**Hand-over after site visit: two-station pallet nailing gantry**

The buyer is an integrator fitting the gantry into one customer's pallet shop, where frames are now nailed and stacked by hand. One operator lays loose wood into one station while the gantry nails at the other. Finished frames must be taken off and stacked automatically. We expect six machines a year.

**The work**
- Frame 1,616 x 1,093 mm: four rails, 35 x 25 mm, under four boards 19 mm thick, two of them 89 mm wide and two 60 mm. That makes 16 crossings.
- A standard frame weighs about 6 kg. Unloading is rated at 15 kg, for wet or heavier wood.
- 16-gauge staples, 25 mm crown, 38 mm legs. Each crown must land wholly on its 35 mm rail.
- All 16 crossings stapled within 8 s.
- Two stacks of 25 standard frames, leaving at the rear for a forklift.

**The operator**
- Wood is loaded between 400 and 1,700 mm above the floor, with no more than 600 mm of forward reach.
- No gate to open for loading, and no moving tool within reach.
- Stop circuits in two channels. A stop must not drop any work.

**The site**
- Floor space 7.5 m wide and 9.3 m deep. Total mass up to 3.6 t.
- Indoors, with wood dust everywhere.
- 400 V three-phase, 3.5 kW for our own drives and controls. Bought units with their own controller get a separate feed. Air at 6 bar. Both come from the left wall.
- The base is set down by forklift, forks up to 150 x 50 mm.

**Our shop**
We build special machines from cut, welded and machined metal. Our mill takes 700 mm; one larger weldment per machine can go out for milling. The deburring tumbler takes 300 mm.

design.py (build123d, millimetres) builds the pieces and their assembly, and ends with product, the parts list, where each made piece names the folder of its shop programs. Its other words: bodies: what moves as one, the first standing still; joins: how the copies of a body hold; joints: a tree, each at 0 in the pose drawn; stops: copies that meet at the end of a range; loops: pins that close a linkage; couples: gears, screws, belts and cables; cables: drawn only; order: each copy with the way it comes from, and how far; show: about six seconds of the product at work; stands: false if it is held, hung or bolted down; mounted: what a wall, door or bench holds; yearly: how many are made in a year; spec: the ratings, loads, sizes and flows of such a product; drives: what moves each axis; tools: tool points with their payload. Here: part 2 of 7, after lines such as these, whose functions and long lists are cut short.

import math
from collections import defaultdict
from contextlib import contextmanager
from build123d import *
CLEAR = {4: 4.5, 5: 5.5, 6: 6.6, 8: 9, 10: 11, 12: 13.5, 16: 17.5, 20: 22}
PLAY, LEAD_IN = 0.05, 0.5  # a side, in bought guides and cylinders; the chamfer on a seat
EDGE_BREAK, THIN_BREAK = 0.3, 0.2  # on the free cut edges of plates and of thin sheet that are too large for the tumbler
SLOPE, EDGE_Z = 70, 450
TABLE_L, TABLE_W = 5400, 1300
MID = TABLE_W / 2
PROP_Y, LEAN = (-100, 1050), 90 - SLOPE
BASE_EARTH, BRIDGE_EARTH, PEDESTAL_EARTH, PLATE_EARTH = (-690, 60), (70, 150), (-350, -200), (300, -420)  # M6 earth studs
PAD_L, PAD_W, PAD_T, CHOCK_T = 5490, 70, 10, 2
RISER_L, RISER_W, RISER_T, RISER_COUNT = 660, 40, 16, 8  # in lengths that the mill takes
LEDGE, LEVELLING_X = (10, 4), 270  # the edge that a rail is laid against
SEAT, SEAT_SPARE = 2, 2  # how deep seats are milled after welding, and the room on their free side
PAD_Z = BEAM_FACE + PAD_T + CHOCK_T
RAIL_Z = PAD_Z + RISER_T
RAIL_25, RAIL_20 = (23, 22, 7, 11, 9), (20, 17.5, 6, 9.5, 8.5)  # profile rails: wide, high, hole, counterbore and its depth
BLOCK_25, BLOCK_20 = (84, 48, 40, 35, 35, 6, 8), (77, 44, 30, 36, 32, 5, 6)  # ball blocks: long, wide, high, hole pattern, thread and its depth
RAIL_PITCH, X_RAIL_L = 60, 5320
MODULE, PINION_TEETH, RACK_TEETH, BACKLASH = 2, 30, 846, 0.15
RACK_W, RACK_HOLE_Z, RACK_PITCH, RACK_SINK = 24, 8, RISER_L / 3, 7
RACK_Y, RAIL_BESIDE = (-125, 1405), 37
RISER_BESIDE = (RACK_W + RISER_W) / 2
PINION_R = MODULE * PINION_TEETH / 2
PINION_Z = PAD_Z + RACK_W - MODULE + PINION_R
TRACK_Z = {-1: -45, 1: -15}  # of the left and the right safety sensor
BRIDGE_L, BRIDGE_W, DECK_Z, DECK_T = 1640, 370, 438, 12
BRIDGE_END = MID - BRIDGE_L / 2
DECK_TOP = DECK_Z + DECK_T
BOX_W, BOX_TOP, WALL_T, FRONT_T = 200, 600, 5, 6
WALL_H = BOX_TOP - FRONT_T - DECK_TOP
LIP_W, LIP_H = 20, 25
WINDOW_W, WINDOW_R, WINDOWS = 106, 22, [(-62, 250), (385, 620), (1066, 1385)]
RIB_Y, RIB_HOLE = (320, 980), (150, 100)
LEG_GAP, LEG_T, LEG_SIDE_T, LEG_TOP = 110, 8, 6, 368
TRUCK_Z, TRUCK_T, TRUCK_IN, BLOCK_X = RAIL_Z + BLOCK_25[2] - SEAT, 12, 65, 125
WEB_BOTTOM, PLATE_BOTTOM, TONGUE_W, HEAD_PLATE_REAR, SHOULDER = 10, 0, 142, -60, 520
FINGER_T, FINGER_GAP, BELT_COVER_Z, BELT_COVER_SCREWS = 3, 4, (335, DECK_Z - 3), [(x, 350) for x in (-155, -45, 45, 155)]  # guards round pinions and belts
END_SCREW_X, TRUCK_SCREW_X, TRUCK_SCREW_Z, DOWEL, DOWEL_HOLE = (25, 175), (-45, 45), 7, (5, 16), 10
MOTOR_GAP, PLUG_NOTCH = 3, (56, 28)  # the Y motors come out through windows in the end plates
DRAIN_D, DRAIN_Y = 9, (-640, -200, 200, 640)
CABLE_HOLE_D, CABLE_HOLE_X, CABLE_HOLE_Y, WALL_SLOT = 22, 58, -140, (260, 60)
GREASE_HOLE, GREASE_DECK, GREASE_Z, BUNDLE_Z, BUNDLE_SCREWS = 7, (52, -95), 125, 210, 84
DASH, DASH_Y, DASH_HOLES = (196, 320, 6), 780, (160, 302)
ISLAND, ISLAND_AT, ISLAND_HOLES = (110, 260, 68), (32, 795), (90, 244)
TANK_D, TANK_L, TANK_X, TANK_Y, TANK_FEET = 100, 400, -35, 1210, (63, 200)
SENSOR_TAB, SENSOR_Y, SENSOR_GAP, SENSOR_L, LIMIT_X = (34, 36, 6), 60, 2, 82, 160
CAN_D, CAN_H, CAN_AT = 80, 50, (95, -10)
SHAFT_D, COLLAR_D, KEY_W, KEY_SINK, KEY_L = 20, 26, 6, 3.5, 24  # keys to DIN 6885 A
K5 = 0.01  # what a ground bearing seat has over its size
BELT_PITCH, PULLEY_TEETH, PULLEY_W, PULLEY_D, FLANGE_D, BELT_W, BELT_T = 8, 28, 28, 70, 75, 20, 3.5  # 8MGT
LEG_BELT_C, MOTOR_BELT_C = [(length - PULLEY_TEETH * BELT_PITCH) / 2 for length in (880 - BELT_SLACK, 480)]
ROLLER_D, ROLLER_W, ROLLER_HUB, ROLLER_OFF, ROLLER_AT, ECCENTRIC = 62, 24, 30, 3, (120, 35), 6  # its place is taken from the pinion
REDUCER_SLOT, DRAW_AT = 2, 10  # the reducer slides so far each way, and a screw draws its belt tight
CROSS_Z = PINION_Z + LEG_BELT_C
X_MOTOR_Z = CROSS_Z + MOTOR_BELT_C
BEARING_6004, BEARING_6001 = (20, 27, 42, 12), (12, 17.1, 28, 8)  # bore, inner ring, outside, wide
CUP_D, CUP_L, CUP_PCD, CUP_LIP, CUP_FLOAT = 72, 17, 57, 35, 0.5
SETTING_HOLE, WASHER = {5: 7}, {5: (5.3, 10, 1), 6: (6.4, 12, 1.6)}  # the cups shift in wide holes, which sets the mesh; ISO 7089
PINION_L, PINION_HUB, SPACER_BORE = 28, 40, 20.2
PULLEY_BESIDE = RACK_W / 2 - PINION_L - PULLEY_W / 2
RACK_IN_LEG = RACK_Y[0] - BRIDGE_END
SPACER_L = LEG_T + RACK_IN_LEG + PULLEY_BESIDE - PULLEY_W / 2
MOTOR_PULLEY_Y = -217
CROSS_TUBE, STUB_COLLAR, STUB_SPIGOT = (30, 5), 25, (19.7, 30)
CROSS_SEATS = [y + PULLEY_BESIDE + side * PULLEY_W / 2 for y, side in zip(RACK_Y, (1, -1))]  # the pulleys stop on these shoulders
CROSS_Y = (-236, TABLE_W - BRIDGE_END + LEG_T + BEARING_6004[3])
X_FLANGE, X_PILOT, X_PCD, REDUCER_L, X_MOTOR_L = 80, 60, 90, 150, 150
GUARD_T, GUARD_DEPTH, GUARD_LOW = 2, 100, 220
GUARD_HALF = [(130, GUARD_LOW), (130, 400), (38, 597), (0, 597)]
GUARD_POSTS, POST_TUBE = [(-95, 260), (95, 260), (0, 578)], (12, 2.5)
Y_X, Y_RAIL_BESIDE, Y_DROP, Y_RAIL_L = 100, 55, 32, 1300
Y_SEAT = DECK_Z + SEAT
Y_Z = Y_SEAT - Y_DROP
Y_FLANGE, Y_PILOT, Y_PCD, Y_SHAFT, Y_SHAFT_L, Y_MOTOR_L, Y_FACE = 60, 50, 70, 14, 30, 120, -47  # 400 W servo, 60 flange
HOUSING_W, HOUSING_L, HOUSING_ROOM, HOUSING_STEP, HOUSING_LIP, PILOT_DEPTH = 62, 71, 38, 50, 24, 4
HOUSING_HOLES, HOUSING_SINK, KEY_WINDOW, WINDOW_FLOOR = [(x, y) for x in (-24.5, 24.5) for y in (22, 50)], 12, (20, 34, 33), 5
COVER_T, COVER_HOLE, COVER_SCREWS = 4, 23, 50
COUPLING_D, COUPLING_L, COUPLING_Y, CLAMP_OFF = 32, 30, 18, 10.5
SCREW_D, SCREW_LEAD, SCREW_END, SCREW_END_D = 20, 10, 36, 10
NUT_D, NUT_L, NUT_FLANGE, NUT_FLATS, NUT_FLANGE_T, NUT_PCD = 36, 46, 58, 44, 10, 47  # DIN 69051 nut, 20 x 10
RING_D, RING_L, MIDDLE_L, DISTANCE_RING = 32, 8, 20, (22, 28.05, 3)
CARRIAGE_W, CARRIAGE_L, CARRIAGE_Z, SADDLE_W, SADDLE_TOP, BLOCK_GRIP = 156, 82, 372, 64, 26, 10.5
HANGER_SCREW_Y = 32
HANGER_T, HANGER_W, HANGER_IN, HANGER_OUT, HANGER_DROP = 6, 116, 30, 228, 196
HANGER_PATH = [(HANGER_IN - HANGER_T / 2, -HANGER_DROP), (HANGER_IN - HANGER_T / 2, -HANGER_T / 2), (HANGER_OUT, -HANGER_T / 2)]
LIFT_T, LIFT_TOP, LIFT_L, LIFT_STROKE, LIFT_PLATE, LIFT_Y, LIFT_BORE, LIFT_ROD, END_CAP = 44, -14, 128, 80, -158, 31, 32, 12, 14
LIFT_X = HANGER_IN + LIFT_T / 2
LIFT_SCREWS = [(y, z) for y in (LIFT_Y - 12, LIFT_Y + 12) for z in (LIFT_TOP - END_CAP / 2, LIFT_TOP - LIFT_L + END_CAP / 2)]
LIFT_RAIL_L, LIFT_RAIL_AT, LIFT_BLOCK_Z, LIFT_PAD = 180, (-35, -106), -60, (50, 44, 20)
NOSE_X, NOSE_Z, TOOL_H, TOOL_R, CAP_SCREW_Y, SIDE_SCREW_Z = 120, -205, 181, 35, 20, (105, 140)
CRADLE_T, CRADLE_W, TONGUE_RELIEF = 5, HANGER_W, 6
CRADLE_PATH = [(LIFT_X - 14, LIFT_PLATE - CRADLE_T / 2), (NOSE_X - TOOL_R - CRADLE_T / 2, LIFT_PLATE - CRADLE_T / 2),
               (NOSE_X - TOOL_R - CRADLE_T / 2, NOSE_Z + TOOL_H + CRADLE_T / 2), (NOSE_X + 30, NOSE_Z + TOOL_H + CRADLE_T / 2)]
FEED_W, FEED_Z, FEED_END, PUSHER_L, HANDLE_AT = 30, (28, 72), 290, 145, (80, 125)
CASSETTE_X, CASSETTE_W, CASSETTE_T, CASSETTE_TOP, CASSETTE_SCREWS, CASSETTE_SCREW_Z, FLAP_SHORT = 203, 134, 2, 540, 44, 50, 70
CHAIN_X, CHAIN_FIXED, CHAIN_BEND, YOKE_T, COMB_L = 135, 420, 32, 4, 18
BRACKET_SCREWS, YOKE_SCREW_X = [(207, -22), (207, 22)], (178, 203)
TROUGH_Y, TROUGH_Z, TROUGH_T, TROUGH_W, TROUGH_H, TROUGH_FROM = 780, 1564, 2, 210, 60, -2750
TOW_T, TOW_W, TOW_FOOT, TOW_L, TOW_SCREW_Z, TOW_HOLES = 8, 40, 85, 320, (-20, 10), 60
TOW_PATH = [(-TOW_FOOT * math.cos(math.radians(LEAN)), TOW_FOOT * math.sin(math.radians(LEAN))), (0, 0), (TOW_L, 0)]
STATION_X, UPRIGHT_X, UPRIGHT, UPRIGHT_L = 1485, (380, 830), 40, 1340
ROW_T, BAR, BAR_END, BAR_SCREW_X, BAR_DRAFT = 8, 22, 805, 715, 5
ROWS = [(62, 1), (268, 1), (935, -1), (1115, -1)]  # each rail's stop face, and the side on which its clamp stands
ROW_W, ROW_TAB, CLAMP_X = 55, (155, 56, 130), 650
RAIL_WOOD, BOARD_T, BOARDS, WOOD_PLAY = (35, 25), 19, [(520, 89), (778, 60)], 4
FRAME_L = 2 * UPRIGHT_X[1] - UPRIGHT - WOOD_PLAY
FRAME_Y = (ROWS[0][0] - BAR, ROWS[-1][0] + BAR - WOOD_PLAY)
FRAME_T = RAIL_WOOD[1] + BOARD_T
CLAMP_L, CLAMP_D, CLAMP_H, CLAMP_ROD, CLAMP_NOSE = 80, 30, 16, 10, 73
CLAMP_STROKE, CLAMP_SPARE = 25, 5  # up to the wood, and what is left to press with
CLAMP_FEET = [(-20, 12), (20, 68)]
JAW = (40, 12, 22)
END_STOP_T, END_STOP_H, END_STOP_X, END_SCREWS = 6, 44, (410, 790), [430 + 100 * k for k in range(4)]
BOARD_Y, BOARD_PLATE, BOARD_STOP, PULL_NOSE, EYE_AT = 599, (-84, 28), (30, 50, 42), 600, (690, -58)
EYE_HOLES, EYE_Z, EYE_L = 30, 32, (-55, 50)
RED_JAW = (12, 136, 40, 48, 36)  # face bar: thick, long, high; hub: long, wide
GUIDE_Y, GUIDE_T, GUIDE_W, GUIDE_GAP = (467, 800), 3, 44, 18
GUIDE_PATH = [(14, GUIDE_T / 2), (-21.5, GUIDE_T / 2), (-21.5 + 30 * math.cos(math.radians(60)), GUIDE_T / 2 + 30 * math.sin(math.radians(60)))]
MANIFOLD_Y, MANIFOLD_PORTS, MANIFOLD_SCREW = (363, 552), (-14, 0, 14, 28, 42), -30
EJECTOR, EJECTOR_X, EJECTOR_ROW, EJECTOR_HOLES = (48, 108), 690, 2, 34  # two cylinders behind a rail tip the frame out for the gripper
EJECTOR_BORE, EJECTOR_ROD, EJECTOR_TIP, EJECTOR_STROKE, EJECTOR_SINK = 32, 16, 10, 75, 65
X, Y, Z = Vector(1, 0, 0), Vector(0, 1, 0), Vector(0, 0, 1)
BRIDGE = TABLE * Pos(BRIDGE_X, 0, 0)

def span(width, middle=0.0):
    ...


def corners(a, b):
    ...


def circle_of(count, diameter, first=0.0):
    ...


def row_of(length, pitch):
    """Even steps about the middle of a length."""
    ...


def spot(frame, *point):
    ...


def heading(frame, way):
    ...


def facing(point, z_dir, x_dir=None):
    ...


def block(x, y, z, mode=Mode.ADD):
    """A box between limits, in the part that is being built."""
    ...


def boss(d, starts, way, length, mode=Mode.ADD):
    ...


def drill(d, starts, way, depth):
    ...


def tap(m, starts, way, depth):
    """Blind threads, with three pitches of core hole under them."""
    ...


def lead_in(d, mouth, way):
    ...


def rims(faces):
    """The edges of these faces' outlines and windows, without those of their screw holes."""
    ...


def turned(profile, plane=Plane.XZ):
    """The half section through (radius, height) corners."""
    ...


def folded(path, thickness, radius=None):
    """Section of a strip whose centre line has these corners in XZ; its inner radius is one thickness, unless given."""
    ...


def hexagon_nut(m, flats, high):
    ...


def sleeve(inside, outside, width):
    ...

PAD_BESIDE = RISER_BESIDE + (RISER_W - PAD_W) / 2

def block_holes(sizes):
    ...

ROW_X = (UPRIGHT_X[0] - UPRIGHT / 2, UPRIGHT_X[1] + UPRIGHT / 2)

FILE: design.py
def stop_bar_section(hand):
    """The stop face leans back, so that a stapled frame comes out freely."""
    half, draft = BAR / 2, BAR * math.tan(math.radians(BAR_DRAFT))
    outline = [(-half, -half), (half, -half), (half - draft, half), (-half, half)]
    with BuildSketch(Plane.YZ) as section:
        Polygon(*[(hand * y, z) for y, z in outline][::hand], align=None)
    return section.sketch


def make_stop_bar():
    with BuildPart() as part:
        extrude(Pos(ROW_X[0], 0, 0) * stop_bar_section(1), amount=BAR_END - ROW_X[0], dir=X)
        drill(CLEAR[8], [(x, 0, -BAR / 2) for x in (UPRIGHT_X[0], BAR_SCREW_X)], Z, BAR)
        drill(8, [(x, -BAR / 2, 0) for x in (*END_SCREWS, CLAMP_X)], Y, BAR)
    return part.part


def make_mirrored_stop_bar():
    with BuildPart() as part:
        add(make_stop_bar())
        mirror(about=Plane.XZ, mode=Mode.REPLACE)
    return part.part


def make_end_stop():
    """Stands behind the outer stop bars and takes the boards' ends."""
    with BuildPart() as part:
        with BuildSketch():
            with Locations((sum(END_STOP_X) / 2, END_STOP_H / 2)):
                RectangleRounded(END_STOP_X[1] - END_STOP_X[0], END_STOP_H, 3)
            with Locations(*((x, BAR / 2) for x in (*END_SCREWS, CLAMP_X))):
                Circle(CLEAR[8] / 2, mode=Mode.SUBTRACT)
        extrude(amount=END_STOP_T / 2, both=True)
        chamfer(rims(part.faces().filter_by(Plane.XY)), EDGE_BREAK)
    return part.part


def make_clamp_cylinder():
    """25 bore; its nose is at y = 0, its feet on z = 0, and the rod leaves toward -y."""
    with BuildPart() as part:
        boss(CLAMP_D - 1, [(0, 0, CLAMP_H)], Y, CLAMP_L)
        for _, y in CLAMP_FEET:
            block(span(CLAMP_D), span(16, y), (0, CLAMP_H + CLAMP_D / 2))
            block(span(52), span(16, y), (0, 5))
        drill(25, [(0, 20, CLAMP_H)], Y, CLAMP_STROKE + CLAMP_SPARE + 12)
        drill(CLAMP_ROD + 2 * PLAY, [(0, 0, CLAMP_H)], Y, 20)
        drill(CLEAR[5], [(x, y, 0) for x, y in CLAMP_FEET], Z, 5)
    return part.part


def clamp_rod(piston, reach):
    with BuildPart() as part:
        boss(25 - 2 * PLAY, [(0, piston, CLAMP_H)], Y, 12)
        boss(CLAMP_ROD, [(0, piston, CLAMP_H)], -Y, piston + reach)
        boss(8, [(0, -reach, CLAMP_H)], -Y, 10)
    return part.part


PUSH_REACH = CLAMP_NOSE - RAIL_WOOD[0] - JAW[1]
BOARD_IN, BOARD_OUT = span(BOARDS[0][1], BOARDS[0][0])
PULL_REACH = PULL_NOSE - BOARD_IN


def make_clamp_rod():
    return clamp_rod(20 + CLAMP_SPARE, PUSH_REACH)


def make_pull_rod():
    return clamp_rod(20 + CLAMP_STROKE, PULL_REACH)


def make_clamp_jaw():
    with BuildPart() as part:
        with BuildSketch():
            RectangleRounded(JAW[0], JAW[2] + 6, 3)
            Circle(4, mode=Mode.SUBTRACT)
        extrude(amount=JAW[1])
    return part.part


def make_ejector_cylinder():
    """Hangs under a row plate, which is z = 0."""
    side, length = EJECTOR
    holes = [(x, y, -length) for x, y in corners(EJECTOR_HOLES, EJECTOR_HOLES)]
    with BuildPart() as part:
        with BuildSketch():
            RectangleRounded(side, side, 4)
        extrude(amount=-length)
        drill(EJECTOR_ROD + 2 * PLAY, [(0, 0, 0)], -Z, 10)
        drill(EJECTOR_BORE, [(0, 0, -10)], -Z, EJECTOR_STROKE + 15)
        drill(CLEAR[5], holes, Z, length)
        drill(9.5, holes, Z, EJECTOR_SINK)
    return part.part


def make_ejector_rod():
    """At rest its tip is 1 under the rail."""
    piston, tip, r = -10 - EJECTOR_STROKE, ROW_T - 1, EJECTOR_ROD / 2
    with BuildPart() as part:
        revolve(turned([(0, piston - 15), (EJECTOR_BORE / 2 - PLAY, piston - 15), (EJECTOR_BORE / 2 - PLAY, piston), (r, piston), (r, tip - 3), (EJECTOR_TIP / 2, tip), (0, tip)]), Axis.Z)
    return part.part


def make_board_jaw():
    """Draws an inner board against its stop; the face is x = 0."""
    thick, length, high, hub, wide = RED_JAW
    with BuildPart() as part:
        with BuildSketch() as outline:
            Rectangle(thick, length, align=(Align.MAX, Align.CENTER))
            Rectangle(hub, wide, align=(Align.MAX, Align.CENTER))
            fillet([v for v in outline.vertices() if abs(v.X + thick) < 0.1 and abs(v.Y) < wide], 12)
        extrude(amount=high)
        tap(8, [(0, 0, CLAMP_H - 2)], -X, 13)
    return part.part


STOP_SCREWS = [(BOARD_OUT + BOARD_STOP[0] / 2, y) for y in span(BOARD_STOP[1] - 16)]


def make_board_plate():
    with BuildPart() as part:
        with BuildSketch():
            Polygon((ROW_X[0], -BOARD_PLATE[1]), (EYE_AT[0] - 60, -BOARD_PLATE[1]), (EYE_AT[0] - 30, BOARD_PLATE[0]), (EYE_AT[0] + 30, BOARD_PLATE[0]), (EYE_AT[0] + 60, -BOARD_PLATE[1]),
                    (ROW_X[1], -BOARD_PLATE[1]), (ROW_X[1], BOARD_PLATE[1]), (ROW_X[0], BOARD_PLATE[1]), align=None)
            with Locations(*((x, 0) for x in UPRIGHT_X)):
                Circle(CLEAR[8] / 2, mode=Mode.SUBTRACT)
            with Locations(*((PULL_NOSE + y, side * x) for x, y in CLAMP_FEET for side in (-1, 1)), *STOP_SCREWS, *((EYE_AT[0], y) for y in span(EYE_HOLES, EYE_AT[1]))):
                Circle(2.5, mode=Mode.SUBTRACT)
        extrude(amount=ROW_T)
        chamfer(rims(part.faces().filter_by(Plane.XY)), EDGE_BREAK)
    return part.part


def board_plate_holes():
    return [(x - BOARD_OUT, y, 0) for x, y in STOP_SCREWS]


def make_board_stop():
    with BuildPart() as part:
        with BuildSketch():
            Rectangle(*BOARD_STOP[:2], align=(Align.MIN, Align.CENTER))
        extrude(amount=BOARD_STOP[2])
        drill(CLEAR[5], board_plate_holes(), Z, BOARD_STOP[2])
        drill(CLAMP_ROD + 2, [(0, 0, CLAMP_H)], X, BOARD_STOP[0])
    return part.part


def make_board_eye():
    """A barrel photocell on its foot, which sees the outer board."""
    with BuildPart() as part:
        block(span(20), span(EYE_HOLES + 12), (0, 5))
        block(span(20), span(12), (0, EYE_Z + 10))
        boss(16, [(EYE_L[0], 0, EYE_Z)], X, EYE_L[1] - EYE_L[0])
        drill(CLEAR[5], [(0, y, 0) for y in span(EYE_HOLES)], Z, 5)
    return part.part


def make_board_guide():
    """Two fingers on the side stop, which lead the outer board in."""
    with BuildPart() as part:
        extrude(folded(GUIDE_PATH, GUIDE_T), amount=GUIDE_W / 2, both=True)
        block((-UPRIGHT, -10), span(GUIDE_GAP), (0, GUIDE_T), Mode.SUBTRACT)
        block((-UPRIGHT, UPRIGHT), span(GUIDE_GAP), (GUIDE_T, UPRIGHT), Mode.SUBTRACT)
        drill(CLEAR[8], [(0, 0, 0)], Z, GUIDE_T)
    return part.part


def make_manifold():
    """Push-in distributor; z = 0 lies on the upright's side."""
    with BuildPart() as part:
        block((MANIFOLD_SCREW - 12, MANIFOLD_PORTS[-1] + 8), span(24), (0, 20))
        boss(10, [(x, 0, 20) for x in MANIFOLD_PORTS], Z, 10)
        drill(CLEAR[8], [(MANIFOLD_SCREW, 0, 0)], Z, 20)
    return part.part


def make_frame():
    """The work: four rails under four boards."""
    with BuildPart() as part:
        for y, side in ROWS:
            block(span(FRAME_L), (y, y + side * RAIL_WOOD[0]), (0, RAIL_WOOD[1]))
        for x, width in BOARDS:
            for side in (-1, 1):
                block(span(width, side * x), FRAME_Y, (RAIL_WOOD[1], FRAME_T))
    return part.part


# ---------------------------------------------------------------- bridge

def y_rail_x():
    return [side * Y_X + x for side in (-1, 1) for x in span(2 * Y_RAIL_BESIDE)]


def tank_screws():
    return [(TANK_X + TANK_FEET[0], TANK_Y + y) for y in span(TANK_FEET[1])]


def deck_seat(flank):
    """The limits in x of the seat for a flank's two rails and its screws' housings; the inner rail lies against its edge."""
    return [flank * x for x in (Y_X - Y_RAIL_BESIDE - RAIL_20[0] / 2, Y_X + Y_RAIL_BESIDE + RAIL_20[0] / 2 + SEAT_SPARE)]


def make_deck():
    """The underside of the bridge, with y = 0 at its middle; its two seats are milled after welding."""
    with BuildPart() as part:
        with BuildSketch():
            Rectangle(BRIDGE_W, BRIDGE_L)
            with Locations(*((x, y) for x in y_rail_x() for y in row_of(Y_RAIL_L, 2 * RAIL_PITCH))):  # every second hole of the rails
                Circle(2.5, mode=Mode.SUBTRACT)
            with Locations(*((side * Y_X + x, end * (Y_FACE + y - MID)) for x, y in HOUSING_HOLES for side in (-1, 1) for end in (-1, 1)),
                           *((side * Y_X + x, 0) for x, _ in HOUSING_HOLES[::2] for side in (-1, 1)),
                           *((side * CHAIN_X + x, end * (CHAIN_FIXED - 12 - MID)) for x in span(24) for side in (-1, 1) for end in (-1, 1))):
                Circle(2.5, mode=Mode.SUBTRACT)
            with Locations(*((x, y - MID) for x, y in tank_screws())):
                Circle(3, mode=Mode.SUBTRACT)
            with Locations(*corners(2 * CABLE_HOLE_X, 2 * (MID - CABLE_HOLE_Y))):
                Circle(CABLE_HOLE_D / 2, mode=Mode.SUBTRACT)
            with Locations((GREASE_DECK[0], GREASE_DECK[1] - MID)):
                Circle(GREASE_HOLE / 2, mode=Mode.SUBTRACT)
            with Locations(*((0, y) for y in DRAIN_Y)):
                Circle(DRAIN_D / 2, mode=Mode.SUBTRACT)
        extrude(amount=DECK_T)
        chamfer(part.edges().filter_by(Axis.Y).group_by(Axis.Z)[0], EDGE_BREAK)
        for flank in (-1, 1):
            block(deck_seat(flank), span(BRIDGE_L), (0, SEAT), Mode.SUBTRACT)
        for end in (-1, 1):
            tap(6, [(side * x, end * BRIDGE_L / 2, DECK_T / 2) for x in END_SCREW_X for side in (-1, 1)], -end * Y, 15)
    return part.part


def make_box_wall():
    with BuildPart() as part:
        with BuildSketch():
            Rectangle(BRIDGE_L, WALL_H)
            SlotOverall(*WALL_SLOT, mode=Mode.SUBTRACT)  # the way from the box to the chains
        extrude(amount=WALL_T / 2, both=True)
        chamfer(part.edges().filter_by(Axis.Y), EDGE_BREAK)
    return part.part


def make_box_rib():
    with BuildPart() as part:
        with BuildSketch():
            Rectangle(BOX_W - 2 * WALL_T, WALL_H)
            RectangleRounded(*RIB_HOLE, 20, mode=Mode.SUBTRACT)
        extrude(amount=WALL_T / 2, both=True)
    return part.part


def make_box_front():
    with BuildPart() as part:
        with BuildSketch():
            Rectangle(BOX_W, BRIDGE_L)
            for low, high in WINDOWS:
                with Locations((0, (low + high) / 2 - MID)):
                    RectangleRounded(WINDOW_W, high - low, WINDOW_R, mode=Mode.SUBTRACT)
            with Locations(*((x, y + DASH_Y - MID) for x, y in corners(*DASH_HOLES))):
                Circle(2.5, mode=Mode.SUBTRACT)
            with Locations((0, DRAW_AT - BRIDGE_L / 2)):
                Circle(CLEAR[6] / 2, mode=Mode.SUBTRACT)
        extrude(amount=FRONT_T)
        chamfer(rims(part.faces().filter_by(Plane.XY)), EDGE_BREAK)
    return part.part


def make_deck_lip():
    with BuildPart() as part:
        with BuildSketch(Plane.YZ):
            Rectangle(LIP_W, LIP_H)
        extrude(amount=BRIDGE_L / 2, both=True)
    return part.part


def make_sensor_tab():
    with BuildPart() as part:
        with BuildSketch() as outline:
            Rectangle(*SENSOR_TAB[:2], align=(Align.MIN, Align.CENTER))
            fillet(outline.vertices().group_by(Axis.X)[-1], 6)
            with Locations((SENSOR_TAB[0] / 2, 0)):
                Circle(6, mode=Mode.SUBTRACT)
        extrude(amount=SENSOR_TAB[2])
    return part.part


def make_leg_side():
    with BuildPart() as part:
        with BuildSketch():
            Rectangle(LEG_GAP + LEG_T, DECK_Z - TRUCK_Z - TRUCK_T, align=Align.MIN)
        extrude(amount=LEG_SIDE_T / 2, both=True)
    return part.part


def cup_seat(z):
    """Cuts the shaft's hole and a bearing cup's four threads from the sketch that is being drawn."""
    with Locations((0, z)):
        Circle(CUP_LIP / 2, mode=Mode.SUBTRACT)
        with Locations(*circle_of(4, CUP_PCD, 45)):
            Circle(2.5, mode=Mode.SUBTRACT)


def roller_hole(side):
    """Cuts the hole for a tension roller's stud from the sketch that is being drawn."""
    with Locations((side * ROLLER_AT[1], PINION_Z + ROLLER_AT[0] + ECCENTRIC)):
        Circle(CLEAR[10] / 2, mode=Mode.SUBTRACT)


def end_plate_holes():
    """Cuts what both end plates have from the sketch that is being drawn: seats for the cups, screw and dowel holes, and windows for the Y motors."""
    cup_seat(PINION_Z)
    cup_seat(CROSS_Z)
    with Locations(*end_screws()):
        Circle(CLEAR[6] / 2, mode=Mode.SUBTRACT)
    with Locations(*end_dowels()):
        Circle(DOWEL[0] / 2, mode=Mode.SUBTRACT)
    for flank in (-1, 1):
        with Locations((flank * Y_X, Y_Z)):
            RectangleRounded(Y_FLANGE + 2 * MOTOR_GAP, Y_FLANGE + 2 * MOTOR_GAP, MOTOR_GAP, mode=Mode.SUBTRACT)
            with Locations((-flank * PLUG_NOTCH[0] / 2, 0)):
                RectangleRounded(*PLUG_NOTCH, MOTOR_GAP, mode=Mode.SUBTRACT)


def leg_outline(half, edge, bottom):
    """The lower part of a leg's plates: a tongue that carries the bearing cup and shuts the pinion in."""
    return [(-half, edge), (-TONGUE_W / 2, edge), (-TONGUE_W / 2, bottom), (TONGUE_W / 2, bottom), (TONGUE_W / 2, edge), (half, edge)]


def make_leg_web():
    half = BRIDGE_W / 2 - LEG_SIDE_T
    with BuildPart() as part:
        with BuildSketch():
            Polygon(*leg_outline(half, TRUCK_Z, WEB_BOTTOM), (half, LEG_TOP), (-half, LEG_TOP), align=None)
            cup_seat(PINION_Z)
            roller_hole(-1)
            with Locations(*BELT_COVER_SCREWS):
                Circle(2.5, mode=Mode.SUBTRACT)
        extrude(amount=LEG_T)
    return part.part


def make_belt_cover():
    """Shuts the gap between a leg's web and the deck, round the cross shaft and the Y motors."""
    with BuildPart() as part:
        with BuildSketch():
            with Locations((0, sum(BELT_COVER_Z) / 2)):
                RectangleRounded(BRIDGE_W - 2 * LEG_SIDE_T, BELT_COVER_Z[1] - BELT_COVER_Z[0], 4)
            with Locations((0, CROSS_Z)):
                Circle(CROSS_TUBE[0] / 2 + FINGER_GAP, mode=Mode.SUBTRACT)
            with Locations(*((x, Y_Z) for x in span(2 * Y_X))):
                Rectangle(Y_FLANGE + 2 * FINGER_GAP, Y_FLANGE + 2 * FINGER_GAP, mode=Mode.SUBTRACT)
            with Locations(*BELT_COVER_SCREWS):
                Circle(CLEAR[5] / 2, mode=Mode.SUBTRACT)
        extrude(amount=FINGER_T)
    return part.part


def make_finger_guard():
    """Hangs from a truck beside the pinion and clears pad, rack and rail; x = 0 is the middle of the rack."""
    profile = [(PAD_BESIDE, PAD_W, PAD_Z), (0, RACK_W, PAD_Z + RACK_W), (RISER_BESIDE, RISER_W, RAIL_Z + LEDGE[1]), (RAIL_BESIDE - 3, RAIL_25[0] + 6, RAIL_Z + RAIL_25[1])]  # middle, wide, top
    with BuildPart() as part:
        with BuildSketch():
            with Locations((LEG_GAP / 2 - RACK_IN_LEG, WEB_BOTTOM)):
                Rectangle(LEG_GAP - 2, TRUCK_Z - WEB_BOTTOM, align=(Align.CENTER, Align.MIN))
            for middle, wide, top in profile:
                with Locations((middle, 0)):
                    Rectangle(wide + 2 * FINGER_GAP, top + FINGER_GAP, align=(Align.CENTER, Align.MIN), mode=Mode.SUBTRACT)
        extrude(amount=FINGER_T / 2, both=True)
    return part.part


TRUCK_L = BRIDGE_W / 2 - TRUCK_IN
TRUCK_SEAT = (RACK_IN_LEG + RAIL_BESIDE - BLOCK_25[1] / 2 - SEAT_SPARE, RACK_IN_LEG + RAIL_BESIDE + BLOCK_25[1] / 2)


def make_truck():
    """Sits on a ball block, with y = 0 at its lower edge; the seat and its upper shoulder are milled after welding."""
    with BuildPart() as part:
        with BuildSketch():
            Rectangle(TRUCK_L, LEG_GAP, align=(Align.CENTER, Align.MIN))
            with Locations(*((x, RACK_IN_LEG + RAIL_BESIDE + y) for x, y, _ in block_holes(BLOCK_25))):
                Circle(CLEAR[6] / 2, mode=Mode.SUBTRACT)
        extrude(amount=TRUCK_T)
        block(span(TRUCK_L), TRUCK_SEAT, (0, SEAT), Mode.SUBTRACT)
        for y, way in ((0, Y), (LEG_GAP, -Y)):
            tap(6, [(x, y, TRUCK_SCREW_Z) for x in TRUCK_SCREW_X], way, 15)
            drill(DOWEL[0], [(0, y, TRUCK_SCREW_Z)], way, DOWEL_HOLE)
    return part.part


def end_dowels():
    return [(x, TRUCK_Z + TRUCK_SCREW_Z) for x in span(2 * BLOCK_X)]


def end_screws():
    return [(x + u, z) for x, z in end_dowels() for u in TRUCK_SCREW_X] + [(side * x, DECK_Z + DECK_T / 2) for x in END_SCREW_X for side in (-1, 1)]


def make_drive_plate():
    """Closes the lower leg and the box, and carries the reducer."""
    half = BRIDGE_W / 2
    with BuildPart() as part:
        with BuildSketch():
            Polygon(*leg_outline(half, TRUCK_Z - 6, PLATE_BOTTOM), (half, DECK_TOP + LIP_H), (BOX_W / 2 + 20, DECK_TOP + LIP_H), (BOX_W / 2, SHOULDER), (BOX_W / 2, BOX_TOP), (-BOX_W / 2, BOX_TOP), (-BOX_W / 2, SHOULDER),
                    (-BOX_W / 2 - 20, DECK_TOP + LIP_H), (-half, DECK_TOP + LIP_H), align=None)
            end_plate_holes()
            roller_hole(1)
            with Locations((0, X_MOTOR_Z)):
                SlotCenterToCenter(2 * REDUCER_SLOT, X_PILOT + 0.5, rotation=90, mode=Mode.SUBTRACT)
                with Locations(*circle_of(4, X_PCD, 45)):
                    SlotCenterToCenter(2 * REDUCER_SLOT, CLEAR[6], rotation=90, mode=Mode.SUBTRACT)
            with Locations(*GUARD_POSTS):
                Circle(3, mode=Mode.SUBTRACT)
        extrude(amount=LEG_T)
        chamfer(rims(part.faces().filter_by(Plane.XY)), EDGE_BREAK)
    return part.part


def make_head_plate():
    """Closes the upper leg and reaches back over the beam."""
    with BuildPart() as part:
        with BuildSketch():
            with Locations((0, (DECK_TOP + 6 + HEAD_PLATE_REAR) / 2)):
                RectangleRounded(BRIDGE_W, DECK_TOP + 6 - HEAD_PLATE_REAR, 6)
            end_plate_holes()
            with Locations(*((x, CAN_AT[1]) for x in span(2 * CAN_AT[0])), *((0, z) for z in TOW_SCREW_Z)):
                Circle(4, mode=Mode.SUBTRACT)
            with Locations(*((-side * LIMIT_X, z) for side, z in TRACK_Z.items())):
                Circle(6, mode=Mode.SUBTRACT)
            with Locations(BRIDGE_EARTH, *((x, BUNDLE_Z) for x in span(BUNDLE_SCREWS))):
                Circle(3, mode=Mode.SUBTRACT)
            with Locations((0, GREASE_Z)):
                Circle(GREASE_HOLE / 2, mode=Mode.SUBTRACT)
        extrude(amount=LEG_T)
        chamfer(rims(part.faces().filter_by(Plane.XY)), EDGE_BREAK)
    return part.part


def make_bundle_clamp():
    """Takes the pull off the eight lines from the main chain."""
    with BuildPart() as part:
        block(span(BUNDLE_SCREWS + 16), span(20), (0, 8))
        block(span(66), span(20), (0, 66))
        block(span(51), span(20), (33, 60), Mode.SUBTRACT)
        drill(CLEAR[6], [(x, 0, 0) for x in span(BUNDLE_SCREWS)], Z, 8)
    return part.part


def make_lubricator():
    with BuildPart() as part:
        revolve(turned([(0, -8), (4, -8), (4, 0), (CAN_D / 2 + 4, 0), (CAN_D / 2 + 4, 6), (CAN_D / 2 - 8, 6), (CAN_D / 2 - 8, 14), (CAN_D / 2, 14), (CAN_D / 2, 10 + CAN_H), (CAN_D / 2 - 4, 14 + CAN_H), (0, 14 + CAN_H)]), Axis.Z)
    return part.part


TOW = BRIDGE * Pos(0, TABLE_W - BRIDGE_END + LEG_T * 1.5, HEAD_PLATE_REAR) * Rot(-SLOPE, 0, 0) * Rot(0, 0, 90)


def tow_holes():
    """The two screws on the head plate, in the arm's coordinates."""
    return [Rot(0, LEAN, 0) * Pos(HEAD_PLATE_REAR - z, 0, TOW_T / 2) for z in TOW_SCREW_Z]


def tow_arm_as_bent():
    with BuildPart() as part:
        extrude(folded(TOW_PATH, TOW_T), amount=TOW_W / 2, both=True)
        for hole in tow_holes():
            drill(CLEAR[8], [hole.position], heading(hole, -Z), TOW_T)
        drill(CLEAR[6], [(x, 0, -TOW_T / 2) for x in span(2 * TOW_HOLES, TROUGH_Y - TOW.position.Y)], Z, TOW_T)
    return part.part


def make_tow_arm():
    with BuildPart() as part:
        add(tow_arm_as_bent())
        chamfer(rims(part.faces().filter_by(Plane.XZ)), EDGE_BREAK)
    return part.part

def make_dash_plate():
    with BuildPart() as part:
        with BuildSketch():
            RectangleRounded(*DASH[:2], 6)
            with Locations(*corners(*DASH_HOLES)):
                Circle(CLEAR[5] / 2, mode=Mode.SUBTRACT)
            with Locations(*((x + ISLAND_AT[0], y + ISLAND_AT[1] - DASH_Y) for x, y in corners(*ISLAND_HOLES))):
                Circle(2, mode=Mode.SUBTRACT)
        extrude(amount=DASH[2])
        chamfer(rims(part.faces().filter_by(Plane.XY)), EDGE_BREAK)
    return part.part


VALVE_Y, FITTING_Z = [-108 + 18 * k for k in range(8)], (14, 31)
SOCKET_X = (-36, -12, 12, 36)
ISLAND_SOCKETS = [(x, y) for x in SOCKET_X for y in (74, 100)] + [(x, 48) for x in SOCKET_X]


def make_valve_island():
    """Eight valves and, at the upper end, the bus node with its input sockets."""
    w, length, high = ISLAND
    with BuildPart() as part:
        block(span(w), span(length), (0, 5))
        block(span(w), (-118, 30), (0, high - 26))
        for y in VALVE_Y:
            block(span(w - 14), span(17, y), (0, high))
        block(span(w), (34, 114), (0, high - 14))
        boss(14, [(x, y, high - 14) for x, y in ISLAND_SOCKETS], Z, 8)
        drill(CLEAR[4], [(x, y, 0) for x, y in corners(*ISLAND_HOLES)], Z, 5)
    return part.part


def make_fitting_row():
    with BuildPart() as part:
        block((-4, 0), (VALVE_Y[0] - 8, VALVE_Y[-1] + 8), (6, 40))
        boss(13, [(0, y, z) for y in VALVE_Y for z in FITTING_Z], -X, 18)
    return part.part


def make_receiver():
    """Lies along y on two feet."""
    r, half = TANK_D / 2, TANK_L / 2
    with BuildPart() as part:
        with Locations((0, 0, r + 8)):
            Cylinder(r, TANK_L, rotation=(90, 0, 0))
        fillet(part.edges().filter_by(GeomType.CIRCLE), 35)
        for y in span(TANK_FEET[1]):
            block((-30, TANK_FEET[0] + 12), span(30, y), (0, 4))
            block(span(50), span(30, y), (0, 18))
        boss(24, [(0, -half - 12, r + 8)], Y, TANK_L + 24)
        drill(TANK_D - 6, [(0, 30 - half, r + 8)], Y, TANK_L - 60)
        drill(12, [(0, -half - 12, r + 8)], Y, TANK_L + 24)
        drill(CLEAR[6], [(TANK_FEET[0], y, 0) for y in span(TANK_FEET[1])], Z, 4)
    return part.part


# ---------------------------------------------------------------- X drive; shafts lie along z

def make_bearing_cup():
    """The outer ring is a slip fit and floats between the lip and the plate."""
    seat, depth = BEARING_6004[2], BEARING_6004[3] + CUP_FLOAT
    with BuildPart() as part:
        revolve(turned([(seat / 2 + 0.5, 0), (CUP_D / 2 - 0.5, 0), (CUP_D / 2, 0.5), (CUP_D / 2, CUP_L - 1), (CUP_D / 2 - 1, CUP_L), (CUP_LIP / 2, CUP_L), (CUP_LIP / 2, depth), (seat / 2, depth), (seat / 2, 0.5)]), Axis.Z)
        drill(SETTING_HOLE[5], [(x, y, 0) for x, y in circle_of(4, CUP_PCD, 45)], Z, CUP_L)
    return part.part


def keyseat(z, length):
    """Cuts a key's seat from the shaft that is being built."""
    with BuildSketch(Plane.YZ.offset(SHAFT_D / 2 - KEY_SINK)) as seat:
        with Locations((0, z)):
            SlotOverall(length, KEY_W, rotation=90)
    extrude(seat.sketch, amount=KEY_W, mode=Mode.SUBTRACT)


PINION_SHAFT_Z = (-RACK_IN_LEG - LEG_T - BEARING_6004[3], LEG_GAP - RACK_IN_LEG + LEG_T + BEARING_6004[3])
PINION_KEY_Z = RACK_W / 2 - PINION_L


def make_pinion_shaft():
    """z = 0 is the middle of the rack."""
    (low, high), r = PINION_SHAFT_Z, (SHAFT_D + K5) / 2
    neck = high - BEARING_6004[3]
    with BuildPart() as part:
        revolve(turned([(0, low), (r - 1, low), (r, low + 1), (r, RACK_W / 2), (COLLAR_D / 2, RACK_W / 2), (COLLAR_D / 2, neck), (r, neck), (r, high - 1), (r - 1, high), (0, high)]), Axis.Z)
        keyseat(PINION_KEY_Z, 2 * KEY_L)
    return part.part


CROSS_KEY_Y = [MOTOR_PULLEY_Y, *(y + PULLEY_BESIDE for y in RACK_Y)]


def make_cross_shaft():
    """A torque tube, which takes a stub in each end."""
    return sleeve(CROSS_TUBE[0] - 2 * CROSS_TUBE[1], CROSS_TUBE[0], CROSS_SEATS[1] - CROSS_SEATS[0] - 2 * STUB_COLLAR)


def stub(end, keys):
    """Along z from the pulley's shoulder to the shaft's end."""
    length, r, (spigot, deep) = abs(CROSS_Y[end] - CROSS_SEATS[end]), (SHAFT_D + K5) / 2, STUB_SPIGOT
    with BuildPart() as part:
        revolve(turned([(0, -STUB_COLLAR - deep), (spigot / 2 - 1, -STUB_COLLAR - deep), (spigot / 2, 1 - STUB_COLLAR - deep), (spigot / 2, -STUB_COLLAR), (CROSS_TUBE[0] / 2, -STUB_COLLAR),
                        (CROSS_TUBE[0] / 2, 0), (r, 0), (r, length - 1), (r - 1, length), (0, length)]), Axis.Z)
        for y in keys:
            keyseat(abs(y - CROSS_SEATS[end]), KEY_L)
    return part.part


def make_drive_stub():
    return stub(0, CROSS_KEY_Y[:2])


def make_tail_stub():
    return stub(1, CROSS_KEY_Y[2:])


def make_shaft_spacer():
    return sleeve(SPACER_BORE, COLLAR_D, SPACER_L)


KEYWAY_TO = SHAFT_D / 2 + 2.8


def make_pinion():
    base, tip, root = PINION_R * math.cos(math.radians(20)), PINION_R + MODULE, PINION_R - 1.25 * MODULE

    def flank(radius, tooth, side):
        roll, rest = math.acos(min(base / radius, 1)), math.radians(20)
        half = (math.pi * MODULE / 2 - BACKLASH) / (2 * PINION_R) + math.tan(rest) - rest - math.tan(roll) + roll
        return Vector(radius, 0).rotate(Axis.Z, 360 * tooth / PINION_TEETH + side * math.degrees(half))

    radii = [base + (tip - base) * k / 4 for k in range(5)]
    with BuildPart() as part:
        with BuildSketch(Plane.XY.offset(-RACK_W / 2)):
            with BuildLine():
                for tooth in range(PINION_TEETH):
                    for side in (-1, 1):
                        Line(flank(root, tooth, side), flank(base, tooth, side))
                        Spline(*(flank(r, tooth, side) for r in radii))
                    RadiusArc(flank(tip, tooth, -1), flank(tip, tooth, 1), -tip)
                    RadiusArc(flank(root, tooth, 1), flank(root, tooth + 1, -1), -root)
            make_face()
        extrude(amount=RACK_W)
        boss(PINION_HUB, [(0, 0, -RACK_W / 2)], -Z, PINION_L - RACK_W)
        drill(SHAFT_D, [(0, 0, RACK_W / 2)], -Z, PINION_L)
        lead_in(SHAFT_D, (0, 0, RACK_W / 2), -Z)
        block((0, KEYWAY_TO), span(KEY_W), span(2 * PINION_L), Mode.SUBTRACT)
    return part.part


def pulley(flanged):
    with BuildPart() as part:
        with BuildSketch():
            Circle(PULLEY_D / 2)
            with PolarLocations(PULLEY_D / 2 - 0.8, PULLEY_TEETH):
                Circle(2.6, mode=Mode.SUBTRACT)
        extrude(amount=PULLEY_W / 2, both=True)
        if flanged:
            boss(FLANGE_D, [(0, 0, -PULLEY_W / 2), (0, 0, PULLEY_W / 2 - 2)], Z, 2)
        drill(SHAFT_D, [(0, 0, -PULLEY_W / 2)], Z, PULLEY_W)
        block((0, KEYWAY_TO), span(KEY_W), span(PULLEY_W), Mode.SUBTRACT)
        drill(5, [(0, 0, 0)], -X, PULLEY_D / 2)
    return part.part


def make_pulley():
    return pulley(True)


def make_plain_pulley():
    """On the cross shaft, where the belts slide on from the side."""
    return pulley(False)


def make_roller_stud():
    """The eccentric hub of a tension roller, on its plate at z = 0; a key in the stud's end turns it."""
    with BuildPart() as part:
        boss(ROLLER_HUB, [(0, 0, 0)], Z, ROLLER_OFF + ROLLER_W + 2)
        boss(ROLLER_HUB + 8, [(0, 0, 0), (0, 0, ROLLER_OFF + ROLLER_W + PLAY)], Z, ROLLER_OFF - PLAY)
        boss(10, [(ECCENTRIC, 0, 0)], -Z, LEG_T + 14)
        with BuildSketch(Plane.XY.offset(-LEG_T - 14)):
            with Locations((ECCENTRIC, 0)):
                RegularPolygon(2.5, 6, major_radius=False)
        extrude(amount=5, mode=Mode.SUBTRACT)
    return part.part


def make_tension_roller():
    with BuildPart() as part:
        add(sleeve(ROLLER_HUB + 2 * PLAY, ROLLER_D, ROLLER_W))
        chamfer(part.edges().filter_by(GeomType.CIRCLE).group_by(SortBy.RADIUS)[-1], 1.5)
    return part.part


def make_motor_belt():
    """Drawn without its teeth."""
    with BuildPart() as part:
        with BuildSketch():
            with Locations((MOTOR_BELT_C / 2, 0)):
                SlotCenterToCenter(MOTOR_BELT_C, PULLEY_D + 2 * BELT_T)
                SlotCenterToCenter(MOTOR_BELT_C, PULLEY_D, mode=Mode.SUBTRACT)
        extrude(amount=BELT_W / 2, both=True)
    return part.part


def make_leg_belt():
    """The roller bends one run in. Drawn without its teeth."""
    roller, low, high, apart = Vector(*ROLLER_AT), Vector(0, 0), Vector(LEG_BELT_C, 0), (PULLEY_D + ROLLER_D) / 2 + BELT_T
    leave, meet = ((roller - end).normalized().rotate(Axis.Z, side * math.degrees(math.acos(apart / (roller - end).length))) for end, side in ((low, 1), (high, -1)))
    with BuildPart() as part:
        with BuildSketch():
            for r, mode in ((PULLEY_D / 2 + BELT_T, Mode.ADD), (PULLEY_D / 2, Mode.SUBTRACT)):
                with BuildLine():
                    Line(low - Y * r, high - Y * r)
                    ThreePointArc(high - Y * r, high + X * r, high + meet * r)
                    Line(high + meet * r, roller - meet * (apart - r))
                    ThreePointArc(roller - meet * (apart - r), roller - Y * (apart - r), roller - leave * (apart - r))
                    Line(roller - leave * (apart - r), low + leave * r)
                    ThreePointArc(low + leave * r, low - X * r, low - Y * r)
                make_face(mode=mode)
        extrude(amount=BELT_W / 2, both=True)
    return part.part


REDUCER_HOLES = [(x, y, 0) for x, y in circle_of(4, X_PCD, 45)]
DRAW_HOLE = (X_FLANGE / 2, 0, DRAW_AT)
OUTPUT_Z = MOTOR_PULLEY_Y - BRIDGE_END


def make_reducer():
    """Its face is z = 0 and its body runs toward +z."""
    with BuildPart() as part:
        with BuildSketch():
            RectangleRounded(X_FLANGE, X_FLANGE, 8)
        extrude(amount=20)
        boss(X_FLANGE - 2, [(0, 0, 0)], Z, REDUCER_L)
        with BuildSketch(Plane.XY.offset(REDUCER_L)):
            RectangleRounded(X_FLANGE, X_FLANGE, 8)
        extrude(amount=-45)
        boss(X_PILOT, [(0, 0, 0)], -Z, 4)
        drill(SHAFT_D + 2 * PLAY, [(0, 0, -4)], Z, REDUCER_L + 4)
        drill(56 + 2 * PLAY, [(0, 0, 40)], Z, 40)
        drill(6, REDUCER_HOLES, Z, 14)
        drill(6, [DRAW_HOLE], -X, 16)
    return part.part


def make_reducer_output():
    with BuildPart() as part:
        boss(SHAFT_D, [(0, 0, OUTPUT_Z - PULLEY_W / 2 - 2)], Z, 42 - OUTPUT_Z + PULLEY_W / 2 + 2)
        boss(56, [(0, 0, 40 + PLAY)], Z, 40 - 2 * PLAY)  # planet carrier
        keyseat(OUTPUT_Z, KEY_L)
    return part.part


def servo_case(flange, length, shaft):
    """Its face is z = 0 and its body runs toward +z."""
    with BuildPart() as part:
        with BuildSketch():
            RectangleRounded(flange, flange, 4)
        extrude(amount=7)
        with BuildSketch(Plane.XY.offset(7)):
            Rectangle(flange, flange)
            with Locations(*corners(flange, flange)):
                Rectangle(21, 21, mode=Mode.SUBTRACT)
        extrude(amount=length - 7)
        drill(shaft + 2 * PLAY, [(0, 0, 0)], Z, 20)
        drill(0.55 * flange + 2 * PLAY, [(0, 0, 20)], Z, length / 2)
    return part.part


def servo_rotor(flange, length, shaft, reach):
    with BuildPart() as part:
        boss(shaft, [(0, 0, -reach)], Z, reach + 21)
        boss(0.55 * flange, [(0, 0, 20 + PLAY)], Z, length / 2 - 2 * PLAY)
    return part.part


def make_x_motor():
    with BuildPart() as part:
        add(servo_case(X_FLANGE, X_MOTOR_L, SHAFT_D))
        block((X_FLANGE / 2, X_FLANGE / 2 + 26), span(26), (X_MOTOR_L - 45, X_MOTOR_L - 15))
        boss(22, [(X_FLANGE / 2 + 14, 0, X_MOTOR_L - 15)], Z, 60)
    return part.part


def make_x_rotor():
    return servo_rotor(X_FLANGE, X_MOTOR_L, SHAFT_D, REDUCER_L - 80.5)


def make_guard_band():
    """One of two halves, which are welded together at the top."""
    with BuildPart() as part:
        extrude(folded(GUARD_HALF, GUARD_T), amount=GUARD_DEPTH / 2, both=True)
    return part.part


def make_guard_lid():
    with BuildPart() as part:
        with BuildSketch():
            Polygon(*GUARD_HALF[:-1], *((-x, z) for x, z in GUARD_HALF[-2::-1]), align=None)
            offset(amount=GUARD_T)
            with Locations(*GUARD_POSTS):
                Circle(CLEAR[6] / 2, mode=Mode.SUBTRACT)
        extrude(amount=GUARD_T)
        chamfer(rims(part.faces().filter_by(Plane.XY)), THIN_BREAK)
    return part.part


def make_guard_floor():
    with BuildPart() as part:
        with BuildSketch():
            Rectangle(2 * GUARD_HALF[0][0] - GUARD_T, GUARD_DEPTH)
        extrude(amount=GUARD_T)
    return part.part


def make_guard_post():
    return sleeve(POST_TUBE[0] - 2 * POST_TUBE[1], POST_TUBE[0], GUARD_DEPTH)


# ---------------------------------------------------------------- Y axes; the screw lies along y, the deck is above

Y_MOTOR_HOLES = circle_of(4, Y_PCD, 45)
NUT_HOLES = circle_of(4, NUT_PCD, 45)
THRUST_Y = HOUSING_L - 2 * BEARING_6001[3]
SCREW_L = MID - 1 - Y_FACE - SCREW_END
TAIL_SEAT = SCREW_L - BEARING_6001[3] - 1


def make_y_motor():
    with BuildPart() as part:
        add(servo_case(Y_FLANGE, Y_MOTOR_L, Y_SHAFT))
        boss(Y_PILOT, [(0, 0, 0)], -Z, 3)
        block((Y_FLANGE / 2, Y_X - CABLE_HOLE_X + 11), span(22), span(22, Y_FACE - CABLE_HOLE_Y))  # swivel plug for the one cable
        drill(Y_SHAFT + 2 * PLAY, [(0, 0, 0)], -Z, 3)
        drill(CLEAR[5], [(x, y, 0) for x, y in Y_MOTOR_HOLES], Z, 7)
    return part.part


def make_y_rotor():
    return servo_rotor(Y_FLANGE, Y_MOTOR_L, Y_SHAFT, Y_SHAFT_L)


def make_motor_housing():
    """Holds the motor at y = 0 and the screw's thrust pair at the other end."""
    with BuildPart() as part:
        with BuildSketch():
            Rectangle(HOUSING_W, HOUSING_L, align=(Align.CENTER, Align.MIN))
        extrude(amount=Y_DROP, both=True)
        drill(Y_PILOT, [(0, 0, 0)], Y, PILOT_DEPTH)
        drill(HOUSING_ROOM, [(0, 0, 0)], Y, HOUSING_STEP)
        drill(HOUSING_LIP, [(0, 0, 0)], Y, HOUSING_L)
        drill(BEARING_6001[2], [(0, HOUSING_L, 0)], -Y, HOUSING_L - THRUST_Y)
        lead_in(Y_PILOT, (0, 0, 0), Y)
        lead_in(BEARING_6001[2], (0, HOUSING_L, 0), -Y)
        tap(5, [(x, 0, z) for x, z in Y_MOTOR_HOLES], Y, 11)
        tap(4, [(x, HOUSING_L, z) for x, z in corners(COVER_SCREWS, COVER_SCREWS)], -Y, 10)
        feet = [(x, y, -Y_DROP) for x, y in HOUSING_HOLES]
        drill(CLEAR[5], feet, Z, 2 * Y_DROP)
        drill(10, feet, Z, HOUSING_SINK)
        with BuildSketch(Plane.XY.offset(-Y_DROP)):  # the way for the coupling's key
            with Locations((CLAMP_OFF - 3, KEY_WINDOW[2])):
                RectangleRounded(*KEY_WINDOW[:2], 5)
        extrude(amount=Y_DROP - WINDOW_FLOOR, mode=Mode.SUBTRACT)
    return part.part


def make_bearing_cover():
    with BuildPart() as part:
        with BuildSketch():
            RectangleRounded(HOUSING_W, HOUSING_W, 4)
            Circle(COVER_HOLE / 2, mode=Mode.SUBTRACT)
            with Locations(*corners(COVER_SCREWS, COVER_SCREWS)):
                Circle(CLEAR[4] / 2, mode=Mode.SUBTRACT)
        extrude(amount=COVER_T)
    return part.part


def make_middle_block():
    with BuildPart() as part:
        with BuildSketch():
            Rectangle(HOUSING_W, MIDDLE_L)
        extrude(amount=Y_DROP, both=True)
        drill(BEARING_6001[2], [(0, -MIDDLE_L / 2, 0)], Y, MIDDLE_L)  # both tail bearings float in it
        for side in (-1, 1):
            lead_in(BEARING_6001[2], (0, side * MIDDLE_L / 2, 0), -side * Y)
        feet = [(x, 0, -Y_DROP) for x, _ in HOUSING_HOLES[::2]]
        drill(CLEAR[5], feet, Z, 2 * Y_DROP)
        drill(10, feet, Z, HOUSING_SINK)
    return part.part


def make_distance_ring():
    """Pressed into the middle of the bore, where it leaves each tail bearing half a millimetre."""
    return sleeve(*DISTANCE_RING)


CLAMP_SCREWS = [(CLAMP_OFF, y, -4) for y in (6, COUPLING_L - 6)]


def make_coupling():
    """A slit clamp coupling, 14 to 10."""
    with BuildPart() as part:
        boss(COUPLING_D, [(0, 0, 0)], Y, COUPLING_L)
        drill(Y_SHAFT, [(0, 0, 0)], Y, COUPLING_L / 2)
        drill(SCREW_END_D, [(0, 0, 0)], Y, COUPLING_L)
        block((0, COUPLING_D / 2), (0, COUPLING_L), span(1.5), Mode.SUBTRACT)
        drill(7.5, CLAMP_SCREWS, -Z, COUPLING_D / 2)
        drill(CLEAR[4], CLAMP_SCREWS, Z, 4)
        drill(4, CLAMP_SCREWS, Z, COUPLING_D)
    return part.part


def make_ball_screw():
    """Along z, from its driven end."""
    pair, tail, r = THRUST_Y - SCREW_END, TAIL_SEAT, (BEARING_6001[0] + K5) / 2
    with BuildPart() as part:
        revolve(turned([(0, 0), (SCREW_END_D / 2, 0), (SCREW_END_D / 2, 12.5), (6, 12.5), (6, pair), (r, pair), (r, pair + 16), (8, pair + 16), (8, pair + 20), (SCREW_D / 2, pair + 20),
                        (SCREW_D / 2, tail - 1), (8, tail - 1), (8, tail), (r, tail), (r, SCREW_L), (0, SCREW_L)]), Axis.Z)
    return part.part


def make_lock_nut():
    return hexagon_nut(12, 18, 6)


def make_ball_nut():
    """Its flange's seat is y = 0."""
    with BuildPart() as part:
        boss(NUT_FLANGE, [(0, 0, 0)], -Y, NUT_FLANGE_T)
        block(span(NUT_FLANGE), span(NUT_L), span(NUT_FLATS), Mode.INTERSECT)
        boss(NUT_D - 0.04, [(0, 0, 0)], Y, NUT_L - NUT_FLANGE_T)
        drill(SCREW_D + 2 * PLAY, [(0, -NUT_FLANGE_T, 0)], Y, NUT_L)
        drill(CLEAR[6], [(x, 0, z) for x, z in NUT_HOLES], -Y, NUT_FLANGE_T)
    return part.part


def make_bumper_ring():
    """Stretched onto the screw."""
    return sleeve(SCREW_D - 0.6, RING_D, RING_L - 0.5)


NUT_SEAT = CARRIAGE_L / 2 - NUT_L + NUT_FLANGE_T
CARRIAGE_SCREWS = [(x + u, v) for x in span(2 * Y_RAIL_BESIDE) for v, u, _ in block_holes(BLOCK_20)]
HANGER_SCREWS = corners(2 * Y_RAIL_BESIDE, 2 * HANGER_SCREW_Y)
CARRIAGE_T = Y_SEAT - BLOCK_20[2] - CARRIAGE_Z


def make_carriage():
    """Two pads under the ball blocks and a saddle for the nut; the notch lets it pass the housing."""
    axis = Y_Z - CARRIAGE_Z
    with BuildPart() as part:
        with BuildSketch():
            Rectangle(CARRIAGE_W, CARRIAGE_L)
        extrude(amount=CARRIAGE_T)
        block(span(SADDLE_W), span(CARRIAGE_L), (0, axis + SADDLE_TOP))
        block(span(SADDLE_W), (-CARRIAGE_L / 2, NUT_SEAT), (0, axis + SADDLE_TOP), Mode.SUBTRACT)
        drill(NUT_D, [(0, NUT_SEAT, axis)], Y, NUT_L)
        lead_in(NUT_D, (0, NUT_SEAT, axis), Y)
        tap(6, [(x, NUT_SEAT, axis + z) for x, z in NUT_HOLES], Y, 12)
        drill(CLEAR[5], [(x, y, 0) for x, y in CARRIAGE_SCREWS], Z, CARRIAGE_T)
        drill(9.5, [(x, y, 0) for x, y in CARRIAGE_SCREWS], Z, CARRIAGE_T - BLOCK_GRIP)
        tap(6, [(x, y, 0) for x, y in HANGER_SCREWS], Z, 13)
    return part.part


# ---------------------------------------------------------------- heads

def make_hanger():
    with BuildPart() as part:
        extrude(folded(HANGER_PATH, HANGER_T), amount=HANGER_W / 2, both=True)
        drill(CLEAR[6], [(Y_X + x, y, 0) for x, y in HANGER_SCREWS], -Z, HANGER_T)
        drill(CLEAR[5], [(x, y, 0) for x, y in BRACKET_SCREWS], -Z, HANGER_T)
        drill(CLEAR[6], [(HANGER_IN, y, z) for y, z in LIFT_SCREWS], -X, HANGER_T)
        drill(5, [(HANGER_IN, LIFT_RAIL_AT[0], LIFT_RAIL_AT[1] + z) for z in row_of(LIFT_RAIL_L, RAIL_PITCH)], -X, HANGER_T)
    return part.part


def guided_body(width, thick, length, bore, stroke, rods):
    """A guided cylinder whose rods leave its face z = 0 toward -z."""
    with BuildPart() as part:
        with BuildSketch():
            RectangleRounded(thick, width, 3)
            with Locations(*corners(thick, 0.24 * width)):  # grooves for the reed switches
                Rectangle(16, 7, mode=Mode.SUBTRACT)
        extrude(amount=length)
        drill(rods + 2 * PLAY, [(0, y, 0) for y in span(0.7 * width)], Z, length - 2)
        drill(rods * 0.8 + 2 * PLAY, [(0, 0, 0)], Z, 14)
        drill(bore, [(0, 0, 14)], Z, stroke + 20)
    return part.part


def guided_rod(width, thick, length, bore, stroke, rods, gap, plate):
    with BuildPart() as part:
        block(span(thick - 4), span(width - 2), (-gap - plate, -gap))
        boss(rods, [(0, y, -gap) for y in span(0.7 * width)], Z, gap + length - 6)
        boss(rods * 0.8, [(0, 0, -gap)], Z, gap + 14 + stroke)
        boss(bore - 2 * PLAY, [(0, 0, 14 + stroke)], Z, 20)
    return part.part


LIFT_FACE = LIFT_TOP - LIFT_L
LIFT_HOLES = [(-LIFT_T / 2, y - LIFT_Y, z - LIFT_FACE) for y, z in LIFT_SCREWS]
LIFT_END = (0, 0, LIFT_PLATE - LIFT_FACE)
LIFT_BLOCK = facing((HANGER_IN, LIFT_RAIL_AT[0], LIFT_BLOCK_Z), X, Z)


def make_lift_cylinder():
    """Its rod leaves its face z = 0 toward -z."""
    with BuildPart() as part:
        with BuildSketch():
            RectangleRounded(LIFT_T, LIFT_T, 3)
            with Locations(*((x, LIFT_T / 2) for x in span(28))):  # grooves for the reed switches
                Rectangle(5, 6, mode=Mode.SUBTRACT)
        extrude(amount=LIFT_L)
        drill(LIFT_ROD + 2 * PLAY, [(0, 0, 0)], Z, END_CAP)
        drill(LIFT_BORE, [(0, 0, END_CAP)], Z, LIFT_L - 2 * END_CAP)
        drill(6, LIFT_HOLES, X, 12)
    return part.part


def make_lift_rod():
    """With its floating end, which passes no side load to it."""
    piston = END_CAP + LIFT_STROKE
    with BuildPart() as part:
        boss(24, [LIFT_END], Z, 14)
        boss(LIFT_ROD, [LIFT_END], Z, piston - LIFT_END[2])
        boss(LIFT_BORE - 2 * PLAY, [(0, 0, piston)], Z, LIFT_L - END_CAP - piston)
        drill(8, [LIFT_END], Z, 12)
    return part.part


def make_lift_pad():
    """Between the ball block and the cradle."""
    with BuildPart() as part:
        block(span(LIFT_PAD[0]), span(LIFT_PAD[1]), (0, LIFT_PAD[2]))
        drill(CLEAR[5], [(x, y, 0) for x, y, _ in block_holes(BLOCK_20)], Z, LIFT_PAD[2])
    return part.part


def make_cradle():
    with BuildPart() as part:
        extrude(folded(CRADLE_PATH, CRADLE_T), amount=CRADLE_W / 2, both=True)
        block((0, NOSE_X), (-CRADLE_W / 2, LIFT_Y - LIFT_T / 2), (LIFT_PLATE - CRADLE_T, LIFT_PLATE + CRADLE_T + TONGUE_RELIEF), Mode.SUBTRACT)  # leaves a tongue for the rod
        drill(CLEAR[8], [(LIFT_X, LIFT_Y, LIFT_PLATE)], -Z, CRADLE_T)
        drill(CLEAR[5], [spot(LIFT_BLOCK, x, y, z + LIFT_PAD[2]) for x, y, z in block_holes(BLOCK_20)], X, CRADLE_T)
        drill(CLEAR[6], [(NOSE_X, y, NOSE_Z + TOOL_H) for y in span(2 * CAP_SCREW_Y)], Z, CRADLE_T)
        drill(CLEAR[6], [(NOSE_X - TOOL_R, 0, NOSE_Z + z) for z in SIDE_SCREW_Z], -X, CRADLE_T)
    return part.part


TOOL_CAP_HOLES = [(0, y, TOOL_H) for y in span(2 * CAP_SCREW_Y)]
TOOL_SIDE_HOLES = [(-TOOL_R, 0, z) for z in SIDE_SCREW_Z]
FEED_HOLES = [(x, -FEED_W / 2, CASSETTE_SCREW_Z) for x in span(2 * CASSETTE_SCREWS, CASSETTE_X)]


def make_stapler():
    """The nose's tip is the origin; the feed rail runs toward +x."""
    with BuildPart() as part:
        revolve(turned([(0, 55), (22, 55), (27, 66), (28, 95), (TOOL_R - 1, 115), (TOOL_R - 1, 160), (30, 163), (28, TOOL_H - 3), (25, TOOL_H), (0, TOOL_H)]), Axis.Z)
        block((-TOOL_R, 0), span(26), (SIDE_SCREW_Z[0] - 14, SIDE_SCREW_Z[1] + 14))
        block(span(36), span(2 * TOOL_R), span(36, HANDLE_AT[1]))
        block((-7, 9), span(20), (0, 56))
        block((0, FEED_END), span(FEED_W), FEED_Z)
        drill(6, TOOL_CAP_HOLES, -Z, 13)
        drill(6, TOOL_SIDE_HOLES, X, 13)
        drill(6, FEED_HOLES, Y, FEED_W)
    return part.part


def make_air_handle():
    """Its neck meets the tool's side; the 3/8 NPT port is at its outer end."""
    with BuildPart() as part:
        boss(30, [(0, TOOL_R, 0)], Y, HANDLE_AT[0] - TOOL_R)
        with Locations((90, HANDLE_AT[0], 0)):
            Cylinder(21, 220, rotation=(0, 90, 0))
        boss(20, [(200, HANDLE_AT[0], 0)], X, 30)
    return part.part
